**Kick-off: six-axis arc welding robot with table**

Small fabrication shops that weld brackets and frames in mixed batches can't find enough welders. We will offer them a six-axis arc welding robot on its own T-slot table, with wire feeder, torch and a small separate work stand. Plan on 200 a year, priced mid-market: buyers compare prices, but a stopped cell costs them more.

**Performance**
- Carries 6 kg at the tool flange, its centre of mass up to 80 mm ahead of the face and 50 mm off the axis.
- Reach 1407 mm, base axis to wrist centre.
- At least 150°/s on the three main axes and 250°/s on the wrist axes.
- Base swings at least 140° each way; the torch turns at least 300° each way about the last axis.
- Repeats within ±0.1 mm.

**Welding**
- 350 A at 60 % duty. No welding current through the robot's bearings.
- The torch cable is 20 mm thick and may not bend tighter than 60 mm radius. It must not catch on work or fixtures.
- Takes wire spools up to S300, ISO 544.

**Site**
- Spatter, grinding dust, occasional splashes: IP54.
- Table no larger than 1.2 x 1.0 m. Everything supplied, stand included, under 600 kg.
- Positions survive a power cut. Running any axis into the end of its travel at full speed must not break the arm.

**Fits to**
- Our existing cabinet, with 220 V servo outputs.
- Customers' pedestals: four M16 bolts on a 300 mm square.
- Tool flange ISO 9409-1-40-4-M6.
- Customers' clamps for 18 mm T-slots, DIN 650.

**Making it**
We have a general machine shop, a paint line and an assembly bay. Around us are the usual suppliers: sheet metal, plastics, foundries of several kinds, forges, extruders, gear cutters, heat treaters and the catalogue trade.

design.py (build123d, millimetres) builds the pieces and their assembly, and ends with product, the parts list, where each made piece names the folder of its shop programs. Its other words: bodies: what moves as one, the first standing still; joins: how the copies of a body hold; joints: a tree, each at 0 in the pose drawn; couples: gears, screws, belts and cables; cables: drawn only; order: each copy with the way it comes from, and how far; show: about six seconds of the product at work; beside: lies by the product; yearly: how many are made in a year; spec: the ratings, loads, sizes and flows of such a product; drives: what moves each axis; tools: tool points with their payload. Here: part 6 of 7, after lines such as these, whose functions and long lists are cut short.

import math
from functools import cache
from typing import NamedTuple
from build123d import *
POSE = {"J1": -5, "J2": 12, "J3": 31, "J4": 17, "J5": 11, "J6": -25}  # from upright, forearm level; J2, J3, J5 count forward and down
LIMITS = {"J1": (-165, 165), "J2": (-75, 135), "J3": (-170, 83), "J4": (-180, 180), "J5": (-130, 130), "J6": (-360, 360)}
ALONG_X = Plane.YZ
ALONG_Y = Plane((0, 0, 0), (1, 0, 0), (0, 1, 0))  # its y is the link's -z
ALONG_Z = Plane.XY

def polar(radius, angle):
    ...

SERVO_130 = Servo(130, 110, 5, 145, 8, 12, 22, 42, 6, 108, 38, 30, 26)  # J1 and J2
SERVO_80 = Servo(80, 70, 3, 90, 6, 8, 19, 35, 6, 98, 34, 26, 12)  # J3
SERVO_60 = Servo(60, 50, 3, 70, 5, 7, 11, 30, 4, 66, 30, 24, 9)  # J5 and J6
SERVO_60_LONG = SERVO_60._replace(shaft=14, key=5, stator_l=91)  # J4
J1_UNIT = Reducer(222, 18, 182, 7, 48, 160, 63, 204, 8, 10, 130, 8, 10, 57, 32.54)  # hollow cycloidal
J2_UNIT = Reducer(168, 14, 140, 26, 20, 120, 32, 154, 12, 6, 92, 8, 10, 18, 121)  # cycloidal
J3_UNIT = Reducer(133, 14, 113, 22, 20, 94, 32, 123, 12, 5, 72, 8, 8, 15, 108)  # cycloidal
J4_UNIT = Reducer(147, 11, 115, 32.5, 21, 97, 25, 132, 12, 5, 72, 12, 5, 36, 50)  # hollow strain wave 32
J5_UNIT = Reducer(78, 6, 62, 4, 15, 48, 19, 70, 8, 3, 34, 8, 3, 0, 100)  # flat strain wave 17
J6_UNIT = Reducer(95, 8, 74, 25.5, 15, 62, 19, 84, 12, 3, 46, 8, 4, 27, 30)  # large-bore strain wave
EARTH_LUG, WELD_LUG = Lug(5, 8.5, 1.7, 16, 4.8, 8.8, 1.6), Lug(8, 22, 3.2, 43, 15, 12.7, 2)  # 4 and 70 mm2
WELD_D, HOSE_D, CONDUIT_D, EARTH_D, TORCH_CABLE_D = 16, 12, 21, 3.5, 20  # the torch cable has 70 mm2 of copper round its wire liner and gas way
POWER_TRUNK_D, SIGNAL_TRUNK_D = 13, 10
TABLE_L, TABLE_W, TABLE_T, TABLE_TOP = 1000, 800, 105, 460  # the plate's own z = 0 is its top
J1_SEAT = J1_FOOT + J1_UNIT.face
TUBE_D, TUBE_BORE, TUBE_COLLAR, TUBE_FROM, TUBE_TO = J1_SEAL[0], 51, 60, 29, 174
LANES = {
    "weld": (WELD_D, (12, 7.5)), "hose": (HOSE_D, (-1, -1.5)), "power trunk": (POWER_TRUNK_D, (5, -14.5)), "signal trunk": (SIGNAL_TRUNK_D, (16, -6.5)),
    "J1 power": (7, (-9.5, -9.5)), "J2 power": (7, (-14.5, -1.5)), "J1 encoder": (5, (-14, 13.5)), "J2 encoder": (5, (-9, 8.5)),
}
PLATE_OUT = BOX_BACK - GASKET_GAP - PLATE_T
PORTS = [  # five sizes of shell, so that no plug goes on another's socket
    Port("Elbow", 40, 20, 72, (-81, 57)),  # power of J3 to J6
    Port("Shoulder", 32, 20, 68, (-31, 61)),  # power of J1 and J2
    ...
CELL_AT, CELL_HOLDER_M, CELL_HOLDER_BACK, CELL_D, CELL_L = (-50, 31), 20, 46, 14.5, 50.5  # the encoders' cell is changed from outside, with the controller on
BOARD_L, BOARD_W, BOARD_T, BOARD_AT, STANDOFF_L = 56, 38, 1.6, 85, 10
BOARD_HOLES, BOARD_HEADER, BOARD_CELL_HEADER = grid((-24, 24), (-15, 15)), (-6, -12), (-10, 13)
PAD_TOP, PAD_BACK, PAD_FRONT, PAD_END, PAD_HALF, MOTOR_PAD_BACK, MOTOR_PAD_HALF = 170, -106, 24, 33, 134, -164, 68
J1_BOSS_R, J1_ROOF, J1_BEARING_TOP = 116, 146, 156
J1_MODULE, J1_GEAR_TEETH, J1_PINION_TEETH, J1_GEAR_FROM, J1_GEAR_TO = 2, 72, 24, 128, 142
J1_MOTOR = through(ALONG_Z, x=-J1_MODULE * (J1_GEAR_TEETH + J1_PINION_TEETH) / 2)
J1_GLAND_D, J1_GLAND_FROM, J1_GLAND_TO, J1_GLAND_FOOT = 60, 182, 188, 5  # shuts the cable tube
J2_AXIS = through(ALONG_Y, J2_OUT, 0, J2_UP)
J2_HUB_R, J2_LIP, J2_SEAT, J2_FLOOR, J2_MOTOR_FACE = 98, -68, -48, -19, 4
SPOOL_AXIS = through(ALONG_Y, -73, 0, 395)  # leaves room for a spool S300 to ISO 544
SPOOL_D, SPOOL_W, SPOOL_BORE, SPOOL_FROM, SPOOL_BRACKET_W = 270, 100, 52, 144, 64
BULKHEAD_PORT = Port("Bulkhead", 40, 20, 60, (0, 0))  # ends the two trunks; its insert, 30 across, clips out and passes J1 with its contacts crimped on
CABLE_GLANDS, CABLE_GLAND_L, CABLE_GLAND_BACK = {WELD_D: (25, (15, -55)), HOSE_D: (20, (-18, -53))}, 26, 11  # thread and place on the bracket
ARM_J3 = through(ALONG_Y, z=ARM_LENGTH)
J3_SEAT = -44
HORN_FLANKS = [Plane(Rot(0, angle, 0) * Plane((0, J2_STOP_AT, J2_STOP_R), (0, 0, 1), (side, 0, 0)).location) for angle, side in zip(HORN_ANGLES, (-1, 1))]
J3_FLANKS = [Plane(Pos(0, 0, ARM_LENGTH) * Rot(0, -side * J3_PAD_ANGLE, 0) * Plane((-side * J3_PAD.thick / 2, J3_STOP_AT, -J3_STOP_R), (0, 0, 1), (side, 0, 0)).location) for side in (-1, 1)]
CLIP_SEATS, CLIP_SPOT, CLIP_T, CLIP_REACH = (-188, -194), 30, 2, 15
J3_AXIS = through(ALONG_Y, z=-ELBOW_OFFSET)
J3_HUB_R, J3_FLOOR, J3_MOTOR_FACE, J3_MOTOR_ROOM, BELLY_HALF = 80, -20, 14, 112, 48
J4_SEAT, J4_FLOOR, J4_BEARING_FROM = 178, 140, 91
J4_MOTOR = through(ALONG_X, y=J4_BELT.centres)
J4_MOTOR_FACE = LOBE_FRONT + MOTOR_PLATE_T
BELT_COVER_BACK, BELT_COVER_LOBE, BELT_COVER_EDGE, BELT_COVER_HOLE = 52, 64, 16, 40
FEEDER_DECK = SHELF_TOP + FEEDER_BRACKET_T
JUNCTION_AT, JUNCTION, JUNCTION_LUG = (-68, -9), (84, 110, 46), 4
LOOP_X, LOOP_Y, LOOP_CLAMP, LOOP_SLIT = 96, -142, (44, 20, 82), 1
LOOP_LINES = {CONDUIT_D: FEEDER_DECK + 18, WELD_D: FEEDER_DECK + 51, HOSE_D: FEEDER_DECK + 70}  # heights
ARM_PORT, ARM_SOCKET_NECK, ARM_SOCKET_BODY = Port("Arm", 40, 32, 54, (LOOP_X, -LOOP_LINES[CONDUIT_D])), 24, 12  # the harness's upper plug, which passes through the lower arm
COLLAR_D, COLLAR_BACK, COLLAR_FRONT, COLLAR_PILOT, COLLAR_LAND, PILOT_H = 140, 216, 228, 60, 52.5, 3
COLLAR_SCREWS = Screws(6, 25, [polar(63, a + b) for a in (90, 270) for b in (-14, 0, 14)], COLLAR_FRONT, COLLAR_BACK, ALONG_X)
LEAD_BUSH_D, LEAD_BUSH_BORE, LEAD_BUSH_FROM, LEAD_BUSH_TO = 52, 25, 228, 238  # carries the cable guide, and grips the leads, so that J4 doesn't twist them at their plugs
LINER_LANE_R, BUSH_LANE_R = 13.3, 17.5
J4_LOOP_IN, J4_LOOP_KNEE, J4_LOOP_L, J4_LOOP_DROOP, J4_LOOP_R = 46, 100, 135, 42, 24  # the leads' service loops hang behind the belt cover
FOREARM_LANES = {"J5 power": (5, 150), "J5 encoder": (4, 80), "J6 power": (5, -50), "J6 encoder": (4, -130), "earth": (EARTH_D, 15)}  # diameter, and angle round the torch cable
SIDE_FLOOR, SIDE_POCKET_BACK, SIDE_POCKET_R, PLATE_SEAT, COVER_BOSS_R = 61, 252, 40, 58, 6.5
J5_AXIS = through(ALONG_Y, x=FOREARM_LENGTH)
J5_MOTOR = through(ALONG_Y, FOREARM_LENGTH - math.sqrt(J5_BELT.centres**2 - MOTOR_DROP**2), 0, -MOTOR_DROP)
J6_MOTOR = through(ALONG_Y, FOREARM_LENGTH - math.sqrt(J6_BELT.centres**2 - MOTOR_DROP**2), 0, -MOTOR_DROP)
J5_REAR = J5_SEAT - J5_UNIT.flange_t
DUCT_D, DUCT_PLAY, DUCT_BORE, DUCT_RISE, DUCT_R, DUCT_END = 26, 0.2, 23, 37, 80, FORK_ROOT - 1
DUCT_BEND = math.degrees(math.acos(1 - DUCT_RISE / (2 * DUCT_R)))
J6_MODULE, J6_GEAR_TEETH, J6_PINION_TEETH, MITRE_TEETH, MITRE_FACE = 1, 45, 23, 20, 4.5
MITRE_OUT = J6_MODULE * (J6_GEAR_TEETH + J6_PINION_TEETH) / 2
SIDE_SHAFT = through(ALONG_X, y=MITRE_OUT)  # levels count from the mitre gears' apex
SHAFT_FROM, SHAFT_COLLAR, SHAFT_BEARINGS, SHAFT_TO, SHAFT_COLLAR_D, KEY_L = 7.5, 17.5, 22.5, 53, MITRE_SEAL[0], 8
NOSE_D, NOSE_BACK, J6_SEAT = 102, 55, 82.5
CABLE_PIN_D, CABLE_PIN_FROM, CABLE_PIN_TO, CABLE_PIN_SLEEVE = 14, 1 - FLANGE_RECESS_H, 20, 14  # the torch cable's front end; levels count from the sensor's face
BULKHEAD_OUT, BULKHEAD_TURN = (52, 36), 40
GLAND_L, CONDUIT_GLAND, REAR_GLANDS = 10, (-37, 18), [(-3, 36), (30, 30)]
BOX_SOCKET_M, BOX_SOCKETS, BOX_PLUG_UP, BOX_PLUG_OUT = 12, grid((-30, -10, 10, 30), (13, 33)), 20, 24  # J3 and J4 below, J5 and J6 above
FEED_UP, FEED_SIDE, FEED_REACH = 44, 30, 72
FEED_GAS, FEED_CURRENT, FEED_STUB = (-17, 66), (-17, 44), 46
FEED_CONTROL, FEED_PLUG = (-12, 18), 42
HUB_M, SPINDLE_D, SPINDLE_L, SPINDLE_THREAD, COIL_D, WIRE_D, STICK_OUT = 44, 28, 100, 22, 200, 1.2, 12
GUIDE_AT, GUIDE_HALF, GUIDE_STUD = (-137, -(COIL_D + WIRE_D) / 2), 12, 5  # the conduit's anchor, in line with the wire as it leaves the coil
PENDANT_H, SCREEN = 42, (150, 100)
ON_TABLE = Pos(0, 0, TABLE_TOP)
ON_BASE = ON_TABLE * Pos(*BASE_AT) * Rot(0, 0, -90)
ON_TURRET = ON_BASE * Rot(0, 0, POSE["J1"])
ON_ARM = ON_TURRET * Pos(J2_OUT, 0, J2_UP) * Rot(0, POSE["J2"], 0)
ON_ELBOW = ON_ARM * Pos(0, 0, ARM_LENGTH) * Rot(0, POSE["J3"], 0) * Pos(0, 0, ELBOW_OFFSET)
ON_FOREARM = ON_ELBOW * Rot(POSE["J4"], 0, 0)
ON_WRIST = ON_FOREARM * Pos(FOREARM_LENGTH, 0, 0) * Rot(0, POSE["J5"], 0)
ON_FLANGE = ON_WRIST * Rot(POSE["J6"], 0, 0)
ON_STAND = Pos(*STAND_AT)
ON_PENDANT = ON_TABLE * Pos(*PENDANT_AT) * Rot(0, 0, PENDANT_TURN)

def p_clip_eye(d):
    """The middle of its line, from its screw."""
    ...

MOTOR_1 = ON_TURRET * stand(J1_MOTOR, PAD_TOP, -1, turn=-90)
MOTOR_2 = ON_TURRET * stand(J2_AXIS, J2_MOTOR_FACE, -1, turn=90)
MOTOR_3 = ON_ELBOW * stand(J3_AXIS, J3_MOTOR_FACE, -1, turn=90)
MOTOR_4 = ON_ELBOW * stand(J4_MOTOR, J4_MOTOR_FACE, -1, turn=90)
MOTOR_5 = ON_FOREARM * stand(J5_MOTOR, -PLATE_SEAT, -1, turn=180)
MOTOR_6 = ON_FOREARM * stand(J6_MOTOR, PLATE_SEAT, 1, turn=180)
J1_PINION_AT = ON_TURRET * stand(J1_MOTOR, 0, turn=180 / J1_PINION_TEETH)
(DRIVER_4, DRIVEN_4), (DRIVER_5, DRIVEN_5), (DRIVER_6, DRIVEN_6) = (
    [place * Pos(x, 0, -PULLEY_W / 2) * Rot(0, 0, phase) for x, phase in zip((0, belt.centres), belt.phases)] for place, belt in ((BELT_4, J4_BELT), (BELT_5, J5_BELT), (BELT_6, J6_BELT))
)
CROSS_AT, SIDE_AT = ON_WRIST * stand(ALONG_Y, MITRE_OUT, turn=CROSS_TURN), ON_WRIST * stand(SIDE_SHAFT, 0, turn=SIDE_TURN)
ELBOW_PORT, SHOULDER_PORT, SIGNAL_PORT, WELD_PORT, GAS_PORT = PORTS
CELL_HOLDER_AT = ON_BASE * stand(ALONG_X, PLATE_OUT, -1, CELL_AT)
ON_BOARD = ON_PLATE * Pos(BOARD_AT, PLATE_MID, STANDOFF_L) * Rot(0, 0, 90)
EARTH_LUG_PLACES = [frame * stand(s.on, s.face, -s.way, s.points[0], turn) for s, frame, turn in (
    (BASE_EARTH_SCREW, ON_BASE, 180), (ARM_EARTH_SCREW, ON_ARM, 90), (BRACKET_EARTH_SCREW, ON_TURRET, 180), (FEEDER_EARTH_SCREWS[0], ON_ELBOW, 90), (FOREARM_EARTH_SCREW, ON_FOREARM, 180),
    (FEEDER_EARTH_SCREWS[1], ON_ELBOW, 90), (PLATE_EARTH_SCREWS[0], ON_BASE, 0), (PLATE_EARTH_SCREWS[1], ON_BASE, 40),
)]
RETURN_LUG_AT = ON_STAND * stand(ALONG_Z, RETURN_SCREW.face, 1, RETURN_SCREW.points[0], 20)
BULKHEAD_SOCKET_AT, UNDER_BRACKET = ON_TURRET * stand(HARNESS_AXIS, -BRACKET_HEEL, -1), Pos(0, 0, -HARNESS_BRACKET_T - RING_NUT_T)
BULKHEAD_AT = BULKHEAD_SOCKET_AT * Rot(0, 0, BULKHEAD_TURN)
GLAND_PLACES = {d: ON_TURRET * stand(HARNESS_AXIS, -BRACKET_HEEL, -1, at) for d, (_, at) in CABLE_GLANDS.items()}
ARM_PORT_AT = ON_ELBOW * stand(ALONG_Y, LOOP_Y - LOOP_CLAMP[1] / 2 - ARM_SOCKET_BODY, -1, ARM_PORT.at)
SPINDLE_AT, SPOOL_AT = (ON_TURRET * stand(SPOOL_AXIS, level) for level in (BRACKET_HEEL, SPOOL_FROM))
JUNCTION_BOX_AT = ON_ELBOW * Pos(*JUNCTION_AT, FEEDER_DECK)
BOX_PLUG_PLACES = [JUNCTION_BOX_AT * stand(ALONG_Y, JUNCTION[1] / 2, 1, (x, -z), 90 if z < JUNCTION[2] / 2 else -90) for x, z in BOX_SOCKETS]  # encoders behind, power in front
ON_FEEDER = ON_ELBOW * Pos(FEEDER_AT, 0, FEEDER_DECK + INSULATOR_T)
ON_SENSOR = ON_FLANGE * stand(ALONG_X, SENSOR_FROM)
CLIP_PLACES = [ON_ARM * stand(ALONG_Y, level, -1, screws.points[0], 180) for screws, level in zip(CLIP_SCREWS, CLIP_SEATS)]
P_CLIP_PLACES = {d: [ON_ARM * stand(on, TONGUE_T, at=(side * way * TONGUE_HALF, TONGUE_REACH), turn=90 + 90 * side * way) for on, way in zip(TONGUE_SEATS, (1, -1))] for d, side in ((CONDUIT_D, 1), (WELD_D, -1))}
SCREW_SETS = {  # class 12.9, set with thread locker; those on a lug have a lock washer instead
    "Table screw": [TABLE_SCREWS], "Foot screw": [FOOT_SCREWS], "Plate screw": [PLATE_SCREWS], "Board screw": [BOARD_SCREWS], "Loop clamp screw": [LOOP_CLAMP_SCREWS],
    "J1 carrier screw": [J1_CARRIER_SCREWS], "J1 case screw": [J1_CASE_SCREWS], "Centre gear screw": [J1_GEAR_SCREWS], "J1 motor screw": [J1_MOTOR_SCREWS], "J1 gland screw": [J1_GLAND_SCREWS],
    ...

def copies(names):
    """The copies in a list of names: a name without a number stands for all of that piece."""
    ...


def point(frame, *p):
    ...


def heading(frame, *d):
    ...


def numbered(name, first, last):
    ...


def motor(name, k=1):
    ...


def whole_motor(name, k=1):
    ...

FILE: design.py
BODIES = {name: copies(names) for name, names in {
    "ground": "Table plate, Base",
    "turret": f"""Turret, J1 reducer case, J1 case ring, J1 case screw, Gear bearing outer ring, J1 shaft seal, J1 gland, J1 gland screw, {motor("Large servo")}, {motor("Large servo", 2)}, Large motor ring-1,
        Large motor ring-2, J1 motor screw, J2 motor screw, J2 reducer case, J2 case ring, J2 case screw, Stop pin, Stop sleeve, Grease nipple-1, Drain plug-2, Harness bracket, Harness bracket screw,
        Bulkhead socket, Bulkhead socket nut, Bulkhead connector, Weld gland, Weld gland nut, Hose gland, Hose gland nut,
        Earth lug-3, Earth washer-3, Bracket earth screw, Spool bracket, Spool bracket screw, Spool spindle, Conduit anchor, Spindle screw""",
    "lower arm": """Lower arm, J2 reducer carrier, J2 carrier ring, J2 carrier screw, J2 carrier washer, J3 reducer carrier, J3 carrier ring, J3 carrier screw, J3 carrier washer, Carrier dowel-2, Carrier dowel-3,
        Stop pad, J2 buffer screw, Stop buffer, J3 buffer screw, Grease nipple-2, Grease nipple-3, Hose clip, Clip screw,
        Harness carrier, Harness carrier screw, Conduit clip, Weld cable clip, Harness clip screw, Earth lug-2, Earth washer-2, Arm earth screw""",
    "elbow": f"""Elbow, J3 reducer case, J3 case ring, J3 case screw, {motor("J3 servo")}, J3 motor ring, J3 motor screw, Drain plug-3, J4 reducer housing, J4 case screw, Thin bearing outer ring-1,
        {motor("J4 servo")}, Large motor plate-1, J4 motor screw, J4 plate screw, {numbered("Plate washer", 1, 4)}, J4 belt, Belt cover, Belt cover screw, Cover grommet, Feeder bracket, Feeder bracket screw,
        Insulator, Insulator screw, Wire feeder, Pressure knob, Feeder screw, Junction box, Junction box screw, Motor plug, Encoder plug, Loop clamp, Loop clamp screw, Arm socket, Arm plug,
        Earth lug-4, Earth washer-4, Earth lug-6, Earth washer-6, Elbow earth screw""",
    "forearm": f"""Forearm, J4 reducer output, Output sleeve, J4 output screw, Forearm liner, Lead bush, Collar screw, Cable guide, {motor("Small servo")}, Large motor plate-2, J5 motor screw, J5 plate screw, J5 belt,
        J5 reducer housing, J5 case screw, {motor("Small servo", 2)}, Large motor plate-3, J6 motor screw, J6 plate screw, {numbered("Plate washer", 5, 12)}, J6 belt, Thin bearing outer ring-2,
        Cover gasket, Side cover, Cover screw, Earth lug-5, Earth washer-5, Forearm earth screw""",
    "wrist": f"""Wrist body, J5 reducer output, J5 output screw, Trunnion, Trunnion screw, Thin bearing inner ring-2, Sealing cap, Mitre shaft seal, {numbered("Shaft bearing outer ring", 1, 3)}, Flanged bearing outer ring, Circlip,
        Wrist bush, J6 shaft seal, Grease nipple-4, Grease nipple-5, Drain plug-4, Drain plug-5, Wrist nose, Nose ring, Nose screw, J6 reducer housing, J6 case screw""",
    "flange": """Tool flange, J6 reducer output, Flange screw, Wrist liner, Dowel, Insulating flange, Compression limiter, Insulating flange screw, Sensor insert, Shock sensor, Sensor screw,
        Cable pin, Cable set screw, Torch collar, Swan neck, Gas nozzle, Contact tip""",
    "J1 input": "J1 reducer input, Centre gear, Centre gear screw, Gear bearing inner ring",
    "J1 rotor": "Large servo rotor-1, J1 pinion, Pinion set screw, Pinion washer, J1 end screw",
    "J2 rotor": "Large servo rotor-2, J2 reducer input, J2 end screw",
    "J3 rotor": "J3 servo rotor, J3 reducer input, J3 end screw",
    "J4 input": "J4 reducer input, Input sleeve, Input sleeve screw, Thin bearing inner ring-1, J4 pulley, Pulley set screw",
    "J4 rotor": "J4 servo rotor, J4 motor pulley",
    "J5 input": "J5 reducer input, J5 pulley",
    "J5 rotor": "Small servo rotor-1, J5 motor pulley",
    "J6 input": "J6 reducer input, J6 gear, J6 gear screw",
    "side shaft": "Mitre shaft-2, Mitre gear-2, Key-3, Key-4, Shaft bearing inner ring-3, Flanged bearing inner ring, J6 pinion",
    "cross shaft": "Mitre shaft-1, Mitre gear-1, Key-1, Key-2, Shaft bearing inner ring-1, Shaft bearing inner ring-2, J6 pulley",
    "J6 rotor": "Small servo rotor-2, J6 motor pulley",
    "spool": "Spool hub, Spool, Wire coil, Spool nut",
}.items()}
FRAMES = {"ground": ON_BASE, "turret": ON_TURRET, "lower arm": ON_ARM, "elbow": ON_ELBOW, "forearm": ON_FOREARM, "wrist": ON_WRIST, "flange": ON_FLANGE}


def hinge(name, on, moves, axis, level):
    plane = axis.offset(level)
    joint = {"name": name, "type": "hinge", "on": on, "moves": moves, "at": point(FRAMES[on], *plane.origin), "axis": heading(FRAMES[on], *plane.z_dir)}
    return joint | ({"range": [end - POSE[name] for end in LIMITS[name]]} if name in LIMITS else {})


JOINTS = [
    hinge("J1", "ground", "turret", ALONG_Z, J1_SEAT),
    hinge("J2", "turret", "lower arm", J2_AXIS, J2_SEAT),
    hinge("J3", "lower arm", "elbow", ARM_J3, J3_SEAT),
    hinge("J4", "elbow", "forearm", ALONG_X, J4_SEAT + 10),
    hinge("J5", "forearm", "wrist", J5_AXIS, 0),
    hinge("J6", "wrist", "flange", ALONG_X, J6_SEAT + 10),
    *(hinge(name, on, name, axis, level) for name, on, axis, level in (
        ("J1 input", "turret", ALONG_Z, J1_ROOF), ("J1 rotor", "turret", J1_MOTOR, PAD_TOP), ("J2 rotor", "turret", J2_AXIS, J2_MOTOR_FACE), ("J3 rotor", "elbow", J3_AXIS, J3_MOTOR_FACE),
        ("J4 input", "elbow", ALONG_X, J4_SEAT), ("J4 rotor", "elbow", J4_MOTOR, J4_MOTOR_FACE), ("J5 input", "forearm", J5_AXIS, J5_REAR), ("J5 rotor", "forearm", J5_MOTOR, -PLATE_SEAT),
        ("J6 input", "wrist", ALONG_X, J6_SEAT), ("side shaft", "wrist", SIDE_SHAFT, SHAFT_BEARINGS), ("cross shaft", "wrist", ALONG_Y, MITRE_OUT + SHAFT_BEARINGS), ("J6 rotor", "forearm", J6_MOTOR, PLATE_SEAT),
    )),
    hinge("spool", "turret", "spool", SPOOL_AXIS, SPOOL_FROM + SPOOL_W / 2) | {"holds_by": copies("Spool spindle, Spool hub")},
]


def couple(follows, drive, between, **how):
    return {"follows": follows, "drive": drive, "between": copies(between), **how}


COUPLES = [
    couple("J1 input", "J1", "J1 reducer input, J1 reducer carrier", ratio=J1_UNIT.ratio, unit=True),
    couple("J1 rotor", "J1 input", "J1 pinion, Centre gear", ratio=-J1_GEAR_TEETH / J1_PINION_TEETH),
    couple("J2 rotor", "J2", "J2 reducer input, J2 reducer carrier", ratio=J2_UNIT.ratio, unit=True),
    couple("J3 rotor", "J3", "J3 reducer input, J3 reducer carrier", ratio=-J3_UNIT.ratio, unit=True),
    couple("J4 input", "J4", "J4 reducer input, J4 reducer output", ratio=-J4_UNIT.ratio, unit=True),
    couple("J4 rotor", "J4 input", "J4 motor pulley, J4 pulley", belt="J4 belt-1"),
    couple("J5 input", "J5", "J5 reducer input, J5 reducer output", ratio=-J5_UNIT.ratio, unit=True),
    couple("J5 rotor", "J5 input", "J5 motor pulley, J5 pulley", belt="J5 belt-1"),
    couple("J6 input", "J6", "J6 reducer input, J6 reducer output", ratio=-J6_UNIT.ratio, unit=True),
    couple("side shaft", "J6 input", "J6 pinion, J6 gear", ratio=-J6_GEAR_TEETH / J6_PINION_TEETH),
    couple("cross shaft", "side shaft", "Mitre gear-1, Mitre gear-2", ratio=-1),
    couple("J6 rotor", "cross shaft", "J6 motor pulley, J6 pulley", belt="J6 belt-1"),  # J5 turns the cross shaft's pulley too, and the controller adds that turn
]


def drive(joint, name, k, rated, peak, speed, **more):
    return {"joint": joint, "by": [f"{name} stator-{k}", f"{name} rotor-{k}"], "rated": rated, "peak": peak, "speed": speed, "brake": True, **more}


# Motor torque x ratio x efficiency, and no more than the reducer bears.
DRIVES = [
    drive("J1", "Large servo", 1, 440, 1200, 175),  # 6 N m x 97.6 x 0.75
    drive("J2", "Large servo", 2, 490, 1200, 175),  # 6 N m x 121 x 0.8; the reducer's rating
    drive("J3", "J3 servo", 1, 205, 610, 185),  # 2.4 N m x 108 x 0.8
    drive("J4", "J4 servo", 1, 37, 110, 330),  # (1.27 N m x 80 / 48 - 0.85 N m of seal drag) x 50 x 0.75 gives 47
    drive("J5", "Small servo", 1, 16, 37, 360),  # 0.64 N m x 100 x 0.6; the reducer's rating
    drive("J6", "Small servo", 2, 10, 25, 600, **{"with": "J5"}),  # (0.64 N m x 45 / 23 x 0.9 - 0.55 N m of seal drag) x 30 x 0.75 gives 13; 5870 rpm
]


def joined(how, *pairs):
    return [[*copies(pair), how] for pair in pairs]


JOINS = [
    # MIG fillet welds
    *joined("weld", *(f"Foot plate-{k}, Leg-{k}" for k in (1, 2, 3, 4))),
    *joined("weld", *(f"Long rail-{rail}, Leg-{k}" for rail, legs in ((1, (1, 3)), (2, (1, 3)), (3, (2, 4)), (4, (2, 4))) for k in legs)),
    *joined("weld", *(f"Short rail-{rail}, Leg-{k}" for rail, legs in ((1, (1, 2)), (2, (1, 2)), (3, (3, 4)), (4, (3, 4))) for k in legs)),
    *joined("weld", *(f"Corner plate-{k}, {rail}" for k, long, short in ((1, 2, 2), (2, 4, 2), (3, 2, 4), (4, 4, 4)) for rail in (f"Long rail-{long}", f"Short rail-{short}"))),
    *joined("weld", "Stand plate-1, Stand column", "Stand plate-2, Stand column", "Stand plate-2, Stand post"),
    *joined("rests", "Workpiece, Stand post", "Pendant, Table plate"),
    *joined("press", *(f"Standoff-{k}, Connector plate" for k in (1, 2, 3, 4)), "Cable tube, Base", "J1 shaft seal, Turret", "Stop pin, Turret", "Stop sleeve, Stop pin"),
    *joined("press", "Round datum pin, Table plate", "Diamond datum pin, Table plate", "Mitre shaft seal, Trunnion"),
    *joined("press", "Tube grommet-1, Cable tube", "Tube grommet-2, Cable tube", "Lead bush, Forearm", "Sealing cap, Trunnion", "Wrist bush, Wrist body", "J6 shaft seal, Wrist body"),
    *joined("press", *(f"Carrier dowel-{k}, J{k} reducer carrier" for k in (1, 2, 3)), "Dowel-1, Tool flange", "Dowel-2, Insulating flange"),
    *joined("press", "Gear bearing inner ring, Centre gear", "Thin bearing inner ring-1, Input sleeve", "Thin bearing inner ring-2, Trunnion"),
    *joined("press", *(f"Shaft bearing inner ring-{k}, Mitre shaft-{(k + 1) // 2}" for k in (1, 2, 3)), "Flanged bearing inner ring, Mitre shaft-2"),
    # Retaining compound; the hubs' keys carry the torque
    *joined("glue", "Gear bearing outer ring, Turret", "Thin bearing outer ring-1, Elbow", "Thin bearing outer ring-2, Forearm"),
    *joined("glue", *(f"Shaft bearing outer ring-{k}, {'Trunnion' if k < 3 else 'Wrist body'}" for k in (1, 2, 3)), "Flanged bearing outer ring, Wrist body"),
    *joined("glue", "Mitre gear-1, Mitre shaft-1", "Mitre gear-2, Mitre shaft-2", "J6 pinion, Mitre shaft-2", "J6 pulley, Mitre shaft-1", "J6 motor pulley, Small servo rotor-2"),
    *joined("glue", "J1 pinion, Large servo rotor-1", "J4 motor pulley, J4 servo rotor", "J5 motor pulley, Small servo rotor-1", "J5 pulley, J5 reducer input"),
    *joined("glue", "Forearm liner, Output sleeve", "Wrist liner, Tool flange", "Cable guide, Forearm", "Cover grommet, Belt cover"),
    *joined("clamp", "Arm socket, Loop clamp"),
    *joined("snap", "Circlip, Wrist body"),
]


def via(body_name, p, d, frame=None):
    frame = frame or FRAMES[body_name]
    return [body_name, point(frame, *p), heading(frame, *d)]


def lead_end(body_name, place, servo, k, side=1):
    """Where a lead enters a motor's power (0) or encoder (1) outlet."""
    x, _, z = servo.outlets[k]
    if servo.socket > 10:
        return via(body_name, (x, 1.5 * servo.socket, z), (0, -1, 0), place)
    return via(body_name, (x, 0, z), (-1, 0, 0), place) if side > 0 else via(body_name, (x - 3.5, -9, z), (0, 1, 0), place)


def from_socket(port, across=0, up=0):
    y, z = port.at
    return via("ground", (PLATE_OUT + port.back, y + across, z + up), AHEAD)


def into_socket(port, across, up):
    return [*from_socket(port, across, up)[:2], heading(ON_BASE, *BACK)]


def from_cabinet(lane, d, port):
    """Over the floor and the table's edge to a plug at the base's rear."""
    x, out = -400 - 18 * lane, (PLATE_OUT - port.plug_l, *port.at)
    return [via("ground", (x - 20, -900, d / 2 - TABLE_TOP), (0.5, 1, 0)), via("ground", (x + 50, -740, -200), (0, 0.3, 1)), via("ground", (x + 20, -520, d / 2 + 3), (-0.1, 1, 0.1)),
            via("ground", (x, -190, 30), LEFT), via("ground", out, AHEAD)]


def up_j1(name):
    """Up its own lane of the cable tube, and loosely through the turret's gland."""
    d, lane = LANES[name]
    return [via("ground", (*lane, TUBE_FROM + 2.5 * d), UP), via("turret", (*lane, J1_GLAND_TO), UP)]


def through_gland(d):
    return [via("turret", (0, 0, z), UP, GLAND_PLACES[d]) for z in (-CABLE_GLAND_BACK, CABLE_GLAND_L)]


def into_bulkhead(across, up):
    return via("turret", (across, up, -BULKHEAD_PORT.back), UP, BULKHEAD_SOCKET_AT)


def up_arm(d):
    """Through its clips on both carriers inside the lower arm."""
    return [["lower arm", point(place, *p_clip_eye(d)), heading(ON_ARM, *UP)] for place in P_CLIP_PLACES[d]]


def through_loop_clamp(d):
    return [via("elbow", (LOOP_X, LOOP_Y + side * LOOP_CLAMP[1] / 2, LOOP_LINES[d]), LEFT) for side in (-1, 1)]


def lug_end(body_name, place, lug):
    return via(body_name, (lug.end, 0, lug.tube / 2), BACK, place)


def from_box(k):
    return via("elbow", (BOX_PLUG_OUT, 0, BOX_PLUG_UP), AHEAD, BOX_PLUG_PLACES[k])


def j4_loop(out, back, length=J4_LOOP_L):
    """A service loop on the elbow's left: out and down along one line, round, and back along another to the mouth of J4."""
    (x0, z0), (x1, z1) = out, back
    start, end, droop = Vector(x0, J4_LOOP_KNEE, z0), Vector(x1, J4_LOOP_KNEE, z1), Vector(0, *polar(1, -J4_LOOP_DROOP))
    half = (end - start - droop * droop.dot(end - start)) / 2
    tip = (start + end) / 2 + droop * length
    centre = tip - droop * half.length
    return [via("elbow", centre - half, droop), via("elbow", tip, half), via("elbow", centre + half, -droop), via("elbow", (x1, J4_LOOP_IN, z1), RIGHT)]


def from_box_looped(k, back, longer=0):
    x, z = JUNCTION_AT[0] + BOX_SOCKETS[k][0], FEEDER_DECK + BOX_SOCKETS[k][1] + BOX_PLUG_OUT + J4_LOOP_R
    return [from_box(k), via("elbow", (x, JUNCTION_AT[1] + JUNCTION[1] / 2 + BOX_PLUG_UP + J4_LOOP_R, z), LEFT), *j4_loop((x, z), back, J4_LOOP_L + longer)]


def through_j4(name):
    """Loosely beside the torch cable through the J4 liner, and through the forearm's bush."""
    inner, outer = (polar(r, FOREARM_LANES[name][1]) for r in (LINER_LANE_R, BUSH_LANE_R))
    return [via("elbow", (BELT_COVER_BACK - 4, *inner), AHEAD), via("forearm", (COLLAR_BACK - 4, *inner), AHEAD), *(via("forearm", (x, *outer), AHEAD) for x in (LEAD_BUSH_FROM + 3, LEAD_BUSH_TO))]


def through_guide():
    run = DUCT_R * math.sin(math.radians(DUCT_BEND))
    ahead, up = polar(1, DUCT_BEND)
    return [via("forearm", (LEAD_BUSH_TO, 0, 0), AHEAD), via("forearm", (LEAD_BUSH_TO + run, 0, DUCT_RISE / 2), (ahead, 0, up)), via("forearm", (LEAD_BUSH_TO + 2 * run, 0, DUCT_RISE), AHEAD)]


def from_box_rear(gland):
    return via("elbow", (-JUNCTION[0] / 2 - GLAND_L, *REAR_GLANDS[gland]), BACK, JUNCTION_BOX_AT)


def cable(d, *way, finish="black rubber"):
    return {"d": d, "finish": finish, "through": list(way)}


UP, DOWN, AHEAD, BACK, LEFT, RIGHT = (0, 0, 1), (0, 0, -1), (1, 0, 0), (-1, 0, 0), (0, 1, 0), (0, -1, 0)

EARTH, HOSE = "#9ab81e plastic", "#c9c6c8 plastic"

# The cabinet (380 V three-phase, 3 kVA; main switch, a breaker for each of six amplifiers, safety relays, fused 24 V supply) and the welding source stand apart and are left out.
# Rail            Source                     Volts, amps           Load, and the cable that reaches it
# J1, J2 phases   amplifiers 1 and 2         220 V, 6 A, 18 peak   Large servo: Shoulder socket, a power lead of 7 (4 x 1 + 2 x 0.25) each
# J3 phases       amplifier 3                220 V, 4 A, 12 peak   J3 servo: Elbow socket, power trunk of 13 (29 cores), Bulkhead socket, conduit, Arm socket, junction box, Motor plug, lead of 6 (4 x 0.75 + 2 x 0.25)
# J4 phases       amplifier 4                220 V, 2.6 A, 8 peak  J4 servo: as J3, then a lead of 5 (4 x 0.5 + 2 x 0.25)
# J5, J6 phases   amplifiers 5 and 6         220 V, 1.6 A, 5 peak  Small servo: as J3, then a lead of 5 (4 x 0.34 + 2 x 0.25) each
# Brakes          six relay outputs          24 V, 2.6 A in all    the pair in each power lead; without current they hold
# Encoders        each amplifier's port      5 V, 0.1 A each       Socket; leads of 5 to J1 and J2, screened signal trunk of 10, conduit, junction box, Encoder plug, leads of 4
# Encoder memory  Cell, in its panel holder  3.6 V, 0.3 mA         battery board: a fuse and six diode-fed outputs, spliced into the encoder leads at the Socket
# Welding         welding source             31 V, 350 A at 60 %   plus: Weld socket, 70 mm2 cable of 16, feeder, torch cable, contact tip; minus: work, bare top of the post, return lug, 70 mm2
# Feeder, gas     welding source             24 V, 5 A, fused      Elbow socket, power trunk, junction box, lead of 6 to its motor and valve; the gas comes by the Gas socket and the grey hose
# Shock sensor    safety input               24 V, 10 mA           Socket, signal trunk, junction box, the feeder's lead, a pair in the torch cable
# Stop button     two safety inputs          24 V, 10 mA           pendant cable; either channel drops the amplifiers' contactors, the brakes and the arc
# Earth           the cabinet's earth bar                          the fourth core of each power lead, on its motor's frame; a core of 4 mm2 in the power trunk, a lug on each link up to the forearm, and two on the connector plate
# The trunks end in the Bulkhead socket. The conduit is a harness of its own with a plug at each end, made and tested on the bench; in it the cores lie without their jackets, and fill half of it.
# The lines through J1 and J4 are torsion cable for 360 degrees a metre. J1: 540 to 800 free between socket and turret, 305 degrees a metre at most. J4: 640 or more with the service loops, 280 at most.
# Undone at the turret, the J1 lines draw out to the rear with the connector plate, and the robot stays on its table.
CABLES = [
    *(cable(d, *from_cabinet(lane, d, port)) for lane, d, port in ((0, 15, ELBOW_PORT), (1, 12, SHOULDER_PORT), (3, 12, SIGNAL_PORT), (2, WELD_D, WELD_PORT))),
    cable(HOSE_D, *from_cabinet(4, HOSE_D, GAS_PORT), finish=HOSE),
    cable(8, via("ground", (-150, 0, PENDANT_H / 2), BACK, ON_PENDANT), via("ground", (-486, -290, 6), (0.1, -1, -0.1), ON_TABLE), via("ground", (-440, -385, 8), (0.3, -1, 0), ON_TABLE),
          via("ground", (-432, -430, -50), DOWN, ON_TABLE), via("ground", (-480, -450, -330), (-0.4, 0, -1), ON_TABLE), via("ground", (-680, -440, 4 - TABLE_TOP), (-1, 0.3, 0), ON_TABLE)),
    cable(3, via("ground", (0, 0, -CELL_HOLDER_BACK), DOWN, CELL_HOLDER_AT), via("ground", (-176, -46, 50), (0.05, 0.25, 1)), via("ground", (-183, 0, 79), (0, 1, 0)), via("ground", (*BOARD_CELL_HEADER, BOARD_T), DOWN, ON_BOARD)),
    cable(3, via("ground", (*BOARD_HEADER, BOARD_T), UP, ON_BOARD), via("ground", (-193, 55, 66), (0, -1, 0.2)), into_socket(SIGNAL_PORT, 4, 8)),
    cable(EARTH_D, from_socket(ELBOW_PORT, -10, 4), via("ground", (-130, -83, 29), (1, 0.35, -0.2)), via("ground", (-70, -49, 23), (1, 0.35, -0.1)), lug_end("ground", EARTH_LUG_PLACES[0], EARTH_LUG), finish=EARTH),
    cable(EARTH_D, from_socket(ELBOW_PORT, -4, -12), via("ground", (-198, -73, 35), (0.1, 1, -0.85)), via("ground", (-219, -59, 22), (-1, -0.1, -0.05)), lug_end("ground", EARTH_LUG_PLACES[6], EARTH_LUG), finish=EARTH),
    cable(EARTH_D, from_socket(SHOULDER_PORT, 4, 9), via("ground", (-200, -13, 61), (0.05, 1, -0.9)), via("ground", (-220, 0, 46), (-1, -0.1, -0.3)), lug_end("ground", EARTH_LUG_PLACES[7], EARTH_LUG), finish=EARTH),
    cable(7, from_socket(SHOULDER_PORT, -5), via("ground", (-152, -28, 21), (1, 0.45, -0.8)), via("ground", (-37, -16, 19), (1, 0.45, -0.1)), *up_j1("J1 power"),
          via("turret", (-21, 4, 262), (0, 0.9, 1)), via("turret", (-16, 62, 275), (-0.1, 1, -0.45)), lead_end("turret", MOTOR_1, SERVO_130, 0)),
    cable(7, from_socket(SHOULDER_PORT, 5, -2), via("ground", (-163, -19, 29), (1, 0.1, -0.3)), via("ground", (-42, -9, 18), (1, 0.3, -0.15)), *up_j1("J2 power"),
          via("turret", (8, 51, 331), (0.3, 0.8, 1)), lead_end("turret", MOTOR_2, SERVO_130, 0)),
    cable(5, from_socket(SIGNAL_PORT, 5, -6), via("ground", (-170, 21, 33), (1, 0, -0.5)), via("ground", (-52, 2, 23), (1, -0.6, -0.4)), *up_j1("J1 encoder"),
          via("turret", (-13, 46, 301), (-0.2, 0.7, 1)), lead_end("turret", MOTOR_1, SERVO_130, 1)),
    cable(5, from_socket(SIGNAL_PORT, 8, 0), via("ground", (-164, 27, 32), (1, 0.05, -0.55)), via("ground", (-94, 27, 9), (1, 0.05, 0.35)), *up_j1("J2 encoder"),
          via("turret", (33, 46, 350), (0.1, 0.15, 1)), via("turret", (62, 112, 470), (0.4, 1, 0)), via("turret", (88, 150, 445), (0.7, 0.6, -0.6)), lead_end("turret", MOTOR_2, SERVO_130, 1)),
    cable(POWER_TRUNK_D, from_socket(ELBOW_PORT, 3, 0), via("ground", (-148, -68, 25), (1, 0.3, -0.5)), via("ground", (-41, -26, 11), (1, 0.35, -0.05)), *up_j1("power trunk"),
          via("turret", (-4, -28, 225), (-0.45, -1, 0.95)), via("turret", (-17, -66, 233), (-0.3, -1, -0.35)), into_bulkhead(-6, -3)),
    cable(SIGNAL_TRUNK_D, from_socket(SIGNAL_PORT, -4, -3), via("ground", (-165, -3, 28), (1, -0.35, -0.55)), via("ground", (-27, -10, 9), (1, 0.1, -0.05)), *up_j1("signal trunk"),
          via("turret", (7, -27, 232), (-0.3, -0.9, 1)), via("turret", (-2, -68, 240), (-0.15, -1, -0.4)), into_bulkhead(7, 4)),
    cable(CONDUIT_D, via("turret", (BULKHEAD_OUT[0], 0, BULKHEAD_OUT[1]), AHEAD, BULKHEAD_AT), via("turret", (99, -191, 296), (1, -0.1, 0.3)), via("lower arm", (9, -167, -30), (0.5, 1, 0.8)), *up_arm(CONDUIT_D),
          via("lower arm", (18, -210, 597), (-0.15, -1, -0.15)), via("elbow", (46, -287, -105), (0.9, -0.2, 1)), via("elbow", (0, 0, ARM_PORT.plug_l), DOWN, ARM_PORT_AT)),
    cable(CONDUIT_D, via("elbow", (0, 0, -ARM_PORT.back), DOWN, ARM_PORT_AT), via("elbow", (47, -69, -50), (-1, 0.25, -0.05)), via("elbow", (JUNCTION[0] / 2 + GLAND_L, *CONDUIT_GLAND), (-1, 0.2, 0), JUNCTION_BOX_AT)),
    cable(EARTH_D, via("turret", (BULKHEAD_OUT[0], -(CONDUIT_D + EARTH_D) / 2, BULKHEAD_OUT[1]), AHEAD, BULKHEAD_AT), via("turret", (137, -191, 278), (0.15, -0.1, 1)), via("lower arm", (25, -170, 7), (0.25, 0.55, 1)),
          via("lower arm", (28, -125, 42), (-0.05, 1, -0.05)), lug_end("lower arm", EARTH_LUG_PLACES[1], EARTH_LUG), finish=EARTH),
    cable(EARTH_D, via("turret", (EARTH_LUG.end, 0, EARTH_LUG.tube / 2), AHEAD, EARTH_LUG_PLACES[2]), via("turret", (-21, -113, 186), (-0.05, 1, 0)), via("turret", (-17, -101, 198), (0.5, 0, 1)), into_bulkhead(4, -12), finish=EARTH),
    cable(EARTH_D, from_box_rear(1), via("elbow", (-131, 13, -37), (-0.2, -1, -0.6)), via("elbow", (-129, -1, -50), (0.3, -0.75, -1)), lug_end("elbow", EARTH_LUG_PLACES[3], EARTH_LUG), finish=EARTH),
    cable(EARTH_D, via("elbow", (EARTH_LUG.end, 0, EARTH_LUG.tube / 2), AHEAD, EARTH_LUG_PLACES[5]), *j4_loop((-1, -52), (12, 2)), *through_j4("earth"),
          via("forearm", (318, 24, 27), (1, 0.1, 0.2)), via("forearm", (410, 40, 27), (1, 0.2, 0)), via("forearm", (452, 54, 17), (1, 0.5, -0.2)), lug_end("forearm", EARTH_LUG_PLACES[4], EARTH_LUG), finish=EARTH),
    cable(6, from_box_rear(0), via("elbow", (FEED_PLUG, *FEED_CONTROL), BACK, ON_FEEDER)),
    cable(6, from_box(4), lead_end("elbow", MOTOR_3, SERVO_80, 0)),
    cable(4, from_box(0), via("elbow", (-92, 125, -125), (0, 0.8, -1)), lead_end("elbow", MOTOR_3, SERVO_80, 1)),
    cable(5, from_box(6), via("elbow", (-14, 84, -96), (1, 0.6, 0)), via("elbow", (150, 130, -68), AHEAD), lead_end("elbow", MOTOR_4, SERVO_60_LONG, 0)),
    cable(4, from_box(2), via("elbow", (-52, 86, -98), (1, 0.7, 0)), via("elbow", (200, 134, -70), AHEAD), lead_end("elbow", MOTOR_4, SERVO_60_LONG, 1)),
    cable(5, *from_box_looped(5, (0, 22), 10), via("elbow", (12, 0, 20), (0.8, -1, -0.2)), *through_j4("J5 power"),
          via("forearm", (322, -20, 27), (1, 0, 0.1)), via("forearm", (378, -18, 27), (1, 0.2, -0.2)), lead_end("forearm", MOTOR_5, SERVO_60, 0, -1)),
    cable(4, *from_box_looped(1, (14, 32), 20), *through_j4("J5 encoder"),
          via("forearm", (268, 14, 22), (1, 0.4, 0.2)), via("forearm", (380, 40, 27), (1, 0.2, -0.2)), lead_end("forearm", MOTOR_5, SERVO_60, 1, -1)),
    cable(5, *from_box_looped(7, (8, -12)), *through_j4("J6 power"), lead_end("forearm", MOTOR_6, SERVO_60, 0)),
    cable(4, *from_box_looped(3, (-6, -22)), via("elbow", (10, 2, -20), (0.8, -1, 0.1)), *through_j4("J6 encoder"), via("forearm", (290, -38, -10), (1, -0.6, 0)), lead_end("forearm", MOTOR_6, SERVO_60, 1)),
    cable(HOSE_D, from_socket(GAS_PORT), via("ground", (-160, 8, 26), (1, -0.15, 0.15)), via("ground", (-39, 10, 11), (1, -0.3, 0.05)), *up_j1("hose"), via("turret", (-20, -49, 274), (-0.25, -1, 0.25)), *through_gland(HOSE_D),
          via("turret", (54, -234, 275), (1, -0.1, 0.25)), via("lower arm", (-CLIP_REACH, -222, 0), (0.1, 0.1, 1)), via("lower arm", (CLIP_REACH, 0, CLIP_REACH - 2), RIGHT, CLIP_PLACES[0]),
          via("lower arm", (-CLIP_REACH, -210, 300), UP), via("lower arm", (CLIP_REACH, 0, CLIP_REACH - 2), RIGHT, CLIP_PLACES[1]), via("lower arm", (-27, -210, 568), (-0.4, -0.1, 1)),
          via("lower arm", (-35, -248, 611), (0.35, -1, 0.5)), via("elbow", (12, -291, -66), (0.7, 0.2, 1)), *through_loop_clamp(HOSE_D),
          via("elbow", (54, -82, 9), (-1, 0.5, 0.05)), via("elbow", (FEED_STUB, *FEED_GAS), BACK, ON_FEEDER), finish=HOSE),
    cable(WELD_D, from_socket(WELD_PORT), via("ground", (-145, 46, 25), (1, 0, 0.1)), via("ground", (-37, 32, 12), (1, -0.5, -0.05)), *up_j1("weld"), via("turret", (3, -41, 271), (-0.05, -1, 0.25)), *through_gland(WELD_D),
          via("turret", (68, -230, 310), (1, 0.3, 0.4)), via("lower arm", (-20, -171, -33), (0.2, 1, 0.3)), *up_arm(WELD_D), via("lower arm", (-14, -241, 624), (0.05, -1, -0.75)),
          via("elbow", (39, -310, -85), (0.6, 0.15, 1)), via("elbow", (84, -255, -24), (0.3, 1, 0.55)), *through_loop_clamp(WELD_D),
          via("elbow", (56, -82, -29), (-1, 0.15, -0.4)), via("elbow", (-22, -44, -9), (-1, 0.65, 0.7)), via("elbow", (FEED_STUB, *FEED_CURRENT), BACK, ON_FEEDER)),
    cable(WELD_D, via("ground", (250, 330, WELD_D / 2), (-0.5, -1, 0), ON_STAND), lug_end("ground", RETURN_LUG_AT, WELD_LUG)),
    cable(WIRE_D, via("turret", (0, GUIDE_AT[1], SPOOL_W / 2), BACK, SPOOL_AT), via("turret", (GUIDE_AT[0] + GUIDE_HALF, GUIDE_AT[1], SPOOL_W / 2), BACK, SPOOL_AT), finish="copper"),
    cable(9, via("turret", (GUIDE_AT[0] - GUIDE_HALF, GUIDE_AT[1], SPOOL_W / 2), BACK, SPOOL_AT), via("turret", (-550, -130, 720), (-0.6, -0.6, 0.5)), via("elbow", (-545, -260, -335), (0.15, 0.35, 1)),
          via("elbow", (-FEED_REACH, FEED_SIDE, FEED_UP), AHEAD, ON_FEEDER)),
    # The torch cable is pushed in from the feeder's side, pin first, through the liner and the guide; in the open fork a hand leads it on into the wrist
    # It bows there in arcs of R80, no tighter than the torch's neck, and that slack keeps it at three diameters or more over all of J5's range
    cable(TORCH_CABLE_D, via("elbow", (FEED_REACH, FEED_SIDE, FEED_UP), AHEAD, ON_FEEDER), via("elbow", (BELT_COVER_BACK - 8, 0, 0), AHEAD), *through_guide(),
          via("forearm", (461, 0, 35.5), AHEAD), via("forearm", (519, 0, 59), (1, 0, 0.95)), via("forearm", (578, 0, 83), AHEAD), via("forearm", (654, 0, 34), (0.47, 0, -1)),
          via("wrist", (55, 0, -2), AHEAD), via("flange", (0, 0, CABLE_PIN_FROM - CABLE_PIN_SLEEVE), UP, ON_SENSOR), finish="#56555a rubber"),
]


def put(names, frame, way, travel):
    return {"put": copies(names) if names[0] != "@" else [names], "from": heading(frame, *way), "travel": travel}


def drive_in(name, frame, sunk=0):
    """A set of screws, each along its own axis."""
    screws = SCREW_SETS[name][0]
    return put(name, frame, screws.on.z_dir * -screws.way, screws.length + sunk + 4)


def group(name, first, *steps):
    return {"group": name, "steps": [{"put": copies(first)}, *steps]}


def stretched_on(names):
    return {"put": copies(names), "in_place": "opened"}


def earthed(k, screw, frame, way):
    return put(f"Earth lug-{k}", frame, way, 10), put(f"Earth washer-{k}", frame, way, 10), put(screw, frame, way, 14)


def padded(pad, screw, flanks):
    return [step for k, flank in enumerate(flanks) for step in (put(f"{pad}-{k + 1}", ON_ARM, flank.z_dir, 15), put(numbered(screw, 2 * k + 1, 2 * k + 2), ON_ARM, flank.z_dir, 56))]


def led_in(names, frame, *moves):
    """Several straight moves, from its place outward."""
    return {"put": copies(names) if names[0] != "@" else [names], "path": [[round(run * v, 2) for v in heading(frame, *way)] for way, run in moves]}

def unit(name):
    return f"{name} reducer case, {name} reducer carrier, {name} reducer input" if name < "J4" else f"{name} reducer housing, {name} reducer output, {name} reducer input"


def bearing(name, k=1):
    return f"{name} outer ring-{k}, {name} inner ring-{k}"


def shaft_steps(k, place, outer):
    """Two bearings from the long end, and both keys."""
    return [put(bearing("Shaft bearing", 2 * k - 1), place, UP, 34), put(outer, place, UP, 28), put(numbered("Key", 2 * k - 1, 2 * k), place, AHEAD, 6)]


WORLD = Location()
DUCT_WAY = [(BACK, 26), ((-1, 0, -0.56), 72), (BACK, 190)]  # the cable guide follows its own bend through the collar
ORDER = [
    {"put": copies("Foot plate")},
    put("Leg", WORLD, UP, 40),
    *(put(f"Long rail-{k}, Long rail-{k + 1}", WORLD, way, 80) for k, way in ((1, RIGHT), (3, LEFT))),
    *(put(f"Short rail-{k}, Short rail-{k + 1}", WORLD, way, 80) for k, way in ((1, BACK), (3, AHEAD))),
    put("Corner plate", WORLD, UP, 20),
    put("Table plate", WORLD, UP, 40),
    *({"put": copies(f"{name}-{k}, {name}-{k + 1}"), "path": [[0, 0, -90], [side * 120, 0, 0]]} for name in ("Table washer", "Table screw") for k, side in ((1, -1), (3, 1))),  # in between the rails
    put("Round datum pin, Diamond datum pin", WORLD, UP, 14),
    put("Slot nut-3, Slot nut-1", WORLD, BACK, 420),
    put("Slot nut-4, Slot nut-2", WORLD, AHEAD, 340),
    group("centre gear", "Centre gear", put(bearing("Gear bearing"), ON_TURRET, UP, 20)),
    group("J1 unit", unit("J1"), put("Carrier dowel-1", ON_TURRET, DOWN, 14), stretched_on("J1 case ring"), put("@centre gear", ON_TURRET, UP, 20), drive_in("Centre gear screw", ON_TURRET)),
    group("turret", "Turret", put("J1 shaft seal", ON_TURRET, DOWN, 60), put("Stop pin", ON_TURRET, DOWN, 30), put("Stop sleeve", ON_TURRET, DOWN, 36), put("@J1 unit", ON_TURRET, DOWN, 60), drive_in("J1 case screw", ON_TURRET),
          put("J1 carrier ring", ON_TURRET, DOWN, 10), put("Drain plug-2", ON_TURRET, AHEAD, 14)),
    group("connector panel", "Connector plate", put("Standoff", ON_BASE, BACK, 14), put(", ".join(port.pieces[0] for port in PORTS), ON_BASE, BACK, 25), put("Cell holder", ON_BASE, BACK, 52),
          put(", ".join(port.pieces[1] for port in PORTS), ON_BASE, AHEAD, 20), put("Cell holder nut", ON_BASE, AHEAD, 46), put("Battery board", ON_BASE, AHEAD, 10), drive_in("Board screw", ON_BASE),
          *earthed(7, "Plate earth screw-1", ON_BASE, AHEAD), *earthed(8, "Plate earth screw-2", ON_BASE, AHEAD)),
    group("base", "Base", put("Cable tube", ON_BASE, DOWN, 180), put("Drain plug-1", ON_BASE, LEFT, 14), put("@turret", ON_BASE, UP, 140), drive_in("J1 carrier screw", ON_BASE),
          put("Tube grommet-1", ON_BASE, DOWN, 12), put("Tube grommet-2", ON_BASE, UP, 12), *earthed(1, "Base earth screw", ON_BASE, DOWN),
          put("Plate gasket", ON_BASE, BACK, 10), put("@connector panel", ON_BASE, BACK, 60), drive_in("Plate screw", ON_BASE),
          put("J1 gland", ON_TURRET, UP, 12), drive_in("J1 gland screw", ON_TURRET),
          put("Bottom gasket", ON_BASE, DOWN, 10), put("Bottom cover", ON_BASE, DOWN, 10), put("Bottom cover screw", ON_BASE, DOWN, 14)),
    put("@base", WORLD, UP, 40),
    put("Foot washer", WORLD, UP, 10),
    drive_in("Foot screw", ON_BASE),
    put(", ".join(port.pieces[2] for port in PORTS), ON_BASE, BACK, 20),
    put("Cell", ON_BASE, BACK, 56),
    put("Cell cap", ON_BASE, BACK, 12),
    put("Spool bracket", ON_TURRET, UP, 15),
    drive_in("Spool bracket screw", ON_TURRET),  # before the J1 motor, whose outlet stands over them
    group("J1 motor", whole_motor("Large servo"), put("Large motor ring-1", ON_TURRET, DOWN, 50), put("J1 pinion", ON_TURRET, DOWN, 45), put("Pinion washer", ON_TURRET, DOWN, 10),
          put("J1 end screw", ON_TURRET, DOWN, 16), put("Pinion set screw", J1_PINION_AT, AHEAD, 10)),
    put("@J1 motor", ON_TURRET, UP, 60),
    drive_in("J1 motor screw", ON_TURRET),
    put("Grease nipple-1", ON_TURRET, UP, 12),
    group("J2 unit", unit("J2"), put("Carrier dowel-2", ON_TURRET, RIGHT, 14), stretched_on("J2 case ring")),
    put("@J2 unit", ON_TURRET, RIGHT, 70),
    drive_in("J2 case screw", ON_TURRET),
    group("J2 motor", whole_motor("Large servo", 2), put("Large motor ring-2", ON_TURRET, RIGHT, 50)),
    put("@J2 motor", ON_TURRET, LEFT, 70),
    drive_in("J2 motor screw", ON_TURRET),
    drive_in("J2 end screw", ON_TURRET),  # in service the J2 and J3 motors come out with their input gears, the arm propped
    put("J2 carrier ring", ON_TURRET, RIGHT, 10),
    group("lower arm", "Lower arm", *padded("Stop pad", "J2 buffer screw", HORN_FLANKS), *padded("Stop buffer", "J3 buffer screw", J3_FLANKS)),
    put("@lower arm", ON_ARM, RIGHT, 60),
    put("J2 carrier washer", ON_ARM, RIGHT, 10),
    drive_in("J2 carrier screw", ON_ARM),
    *earthed(2, "Arm earth screw", ON_ARM, RIGHT),
    group("J3 unit", unit("J3"), put("Carrier dowel-3", ON_ELBOW, RIGHT, 14), stretched_on("J3 case ring")),
    group("J3 motor", whole_motor("J3 servo"), put("J3 motor ring", ON_ELBOW, RIGHT, 45)),
    group("J4 unit", unit("J4"), put("Input sleeve", ON_ELBOW, BACK, 15), drive_in("Input sleeve screw", ON_ELBOW, 70), put(bearing("Thin bearing"), ON_ELBOW, BACK, 40)),
    group("J4 motor", whole_motor("J4 servo"), put("Large motor plate-1", ON_ELBOW, BACK, 35), drive_in("J4 motor screw", ON_ELBOW), put("J4 motor pulley", ON_ELBOW, BACK, 25)),
    group("elbow", "Elbow", put("@J3 unit", ON_ELBOW, RIGHT, 80), drive_in("J3 case screw", ON_ELBOW), put("@J3 motor", ON_ELBOW, LEFT, 80), drive_in("J3 motor screw", ON_ELBOW),
          drive_in("J3 end screw", ON_ELBOW), put("J3 carrier ring", ON_ELBOW, RIGHT, 10), put("Drain plug-3", ON_ELBOW, BACK, 14),
          put("@J4 unit", ON_ELBOW, AHEAD, 150), drive_in("J4 case screw", ON_ELBOW), put("@J4 motor", ON_ELBOW, AHEAD, 40), put(numbered("Plate washer", 1, 4), ON_ELBOW, AHEAD, 10),
          drive_in("J4 plate screw", ON_ELBOW), put("J4 pulley", ON_ELBOW, BACK, 30),
          put("Pulley set screw-1", DRIVEN_4, AHEAD, 10), put("Pulley set screw-2", DRIVEN_4, LEFT, 10), {"put": copies("J4 belt"), "in_place": "threaded"}),
    put("@elbow", ON_ARM, LEFT, 40),
    put("J3 carrier washer", ON_ARM, RIGHT, 10),
    drive_in("J3 carrier screw", ON_ARM),
    put("Grease nipple-2, Grease nipple-3", ON_ARM, RIGHT, 12),
    group("J4 sleeve", "Output sleeve", put("Forearm liner", ON_FOREARM, BACK, 25)),
    put("@J4 sleeve", ON_FOREARM, AHEAD, 180),
    drive_in("J4 output screw", ON_FOREARM),
    group("forearm", "Forearm", led_in("Cable guide", ON_FOREARM, *DUCT_WAY), put("Lead bush", ON_FOREARM, BACK, 24)),
    put("@forearm", ON_FOREARM, AHEAD, 20),
    *(led_in(numbered("Collar screw", first, first + 2), ON_FOREARM, (AHEAD, COLLAR_SCREWS.length + 4), (way, 30)) for first, way in ((1, UP), (4, DOWN))),
    *earthed(5, "Forearm earth screw", ON_FOREARM, LEFT),
    led_in("Belt cover", ON_ELBOW, (BACK, 26), (UP, 170)),
    drive_in("Belt cover screw", ON_ELBOW, 26),
    put("Cover grommet", ON_ELBOW, BACK, 10),
    group("wrist body", "Wrist body", put("Wrist bush", ON_WRIST, AHEAD, 40), put("J6 shaft seal", ON_WRIST, AHEAD, 30),
          put("Grease nipple-4, Grease nipple-5", ON_WRIST, UP, 12), put("Drain plug-4, Drain plug-5", ON_WRIST, DOWN, 14)),
    put("@wrist body", ON_WRIST, AHEAD, 120),
    put(unit("J5"), ON_FOREARM, RIGHT, 45),
    drive_in("J5 case screw", ON_FOREARM),
    drive_in("J5 output screw", ON_WRIST),
    group("cross shaft", "Mitre shaft-1", *shaft_steps(1, CROSS_AT, bearing("Shaft bearing", 2))),
    group("trunnion", "Trunnion", put("@cross shaft", ON_WRIST, RIGHT, 75), put("Mitre shaft seal", ON_WRIST, RIGHT, 45), put("Mitre gear-1", ON_WRIST, RIGHT, 40),
          put("Sealing cap", ON_WRIST, RIGHT, 10), put(bearing("Thin bearing", 2), ON_WRIST, RIGHT, 55)),
    put("@trunnion", ON_WRIST, LEFT, 75),
    drive_in("Trunnion screw", ON_WRIST),
    group("side shaft", "Mitre shaft-2", *shaft_steps(2, SIDE_AT, bearing("Flanged bearing")), put("Mitre gear-2", SIDE_AT, DOWN, 14)),
    put("@side shaft", ON_WRIST, AHEAD, 55),
    put("Circlip", ON_WRIST, AHEAD, 25),
    put("J6 pinion", ON_WRIST, AHEAD, 25),
    group("nose", "Wrist nose", stretched_on("Nose ring")),
    put("@nose", ON_WRIST, AHEAD, 15),
    drive_in("Nose screw", ON_WRIST),
    group("J6 unit", unit("J6"), put("J6 gear", ON_WRIST, BACK, 12), drive_in("J6 gear screw", ON_WRIST)),
    put("@J6 unit", ON_WRIST, AHEAD, 50),
    drive_in("J6 case screw", ON_WRIST),
    group("tool flange", "Tool flange", put("Wrist liner", ON_FLANGE, BACK, 15), put("Dowel-1", ON_FLANGE, AHEAD, 16)),
    put("@tool flange", ON_FLANGE, AHEAD, 85),
    drive_in("Flange screw", ON_FLANGE),
    group("J5 motor", whole_motor("Small servo"), put("Large motor plate-2", ON_FOREARM, RIGHT, 35), drive_in("J5 motor screw", ON_FOREARM), put("J5 motor pulley", ON_FOREARM, RIGHT, 28)),
    put("@J5 motor", ON_FOREARM, RIGHT, 155),
    put(numbered("Plate washer", 5, 8), ON_FOREARM, RIGHT, 10),
    drive_in("J5 plate screw", ON_FOREARM),
    put("J5 pulley", ON_FOREARM, RIGHT, 18),
    group("J6 motor", whole_motor("Small servo", 2), put("Large motor plate-3", ON_FOREARM, LEFT, 35), drive_in("J6 motor screw", ON_FOREARM), put("J6 motor pulley", ON_FOREARM, LEFT, 28)),
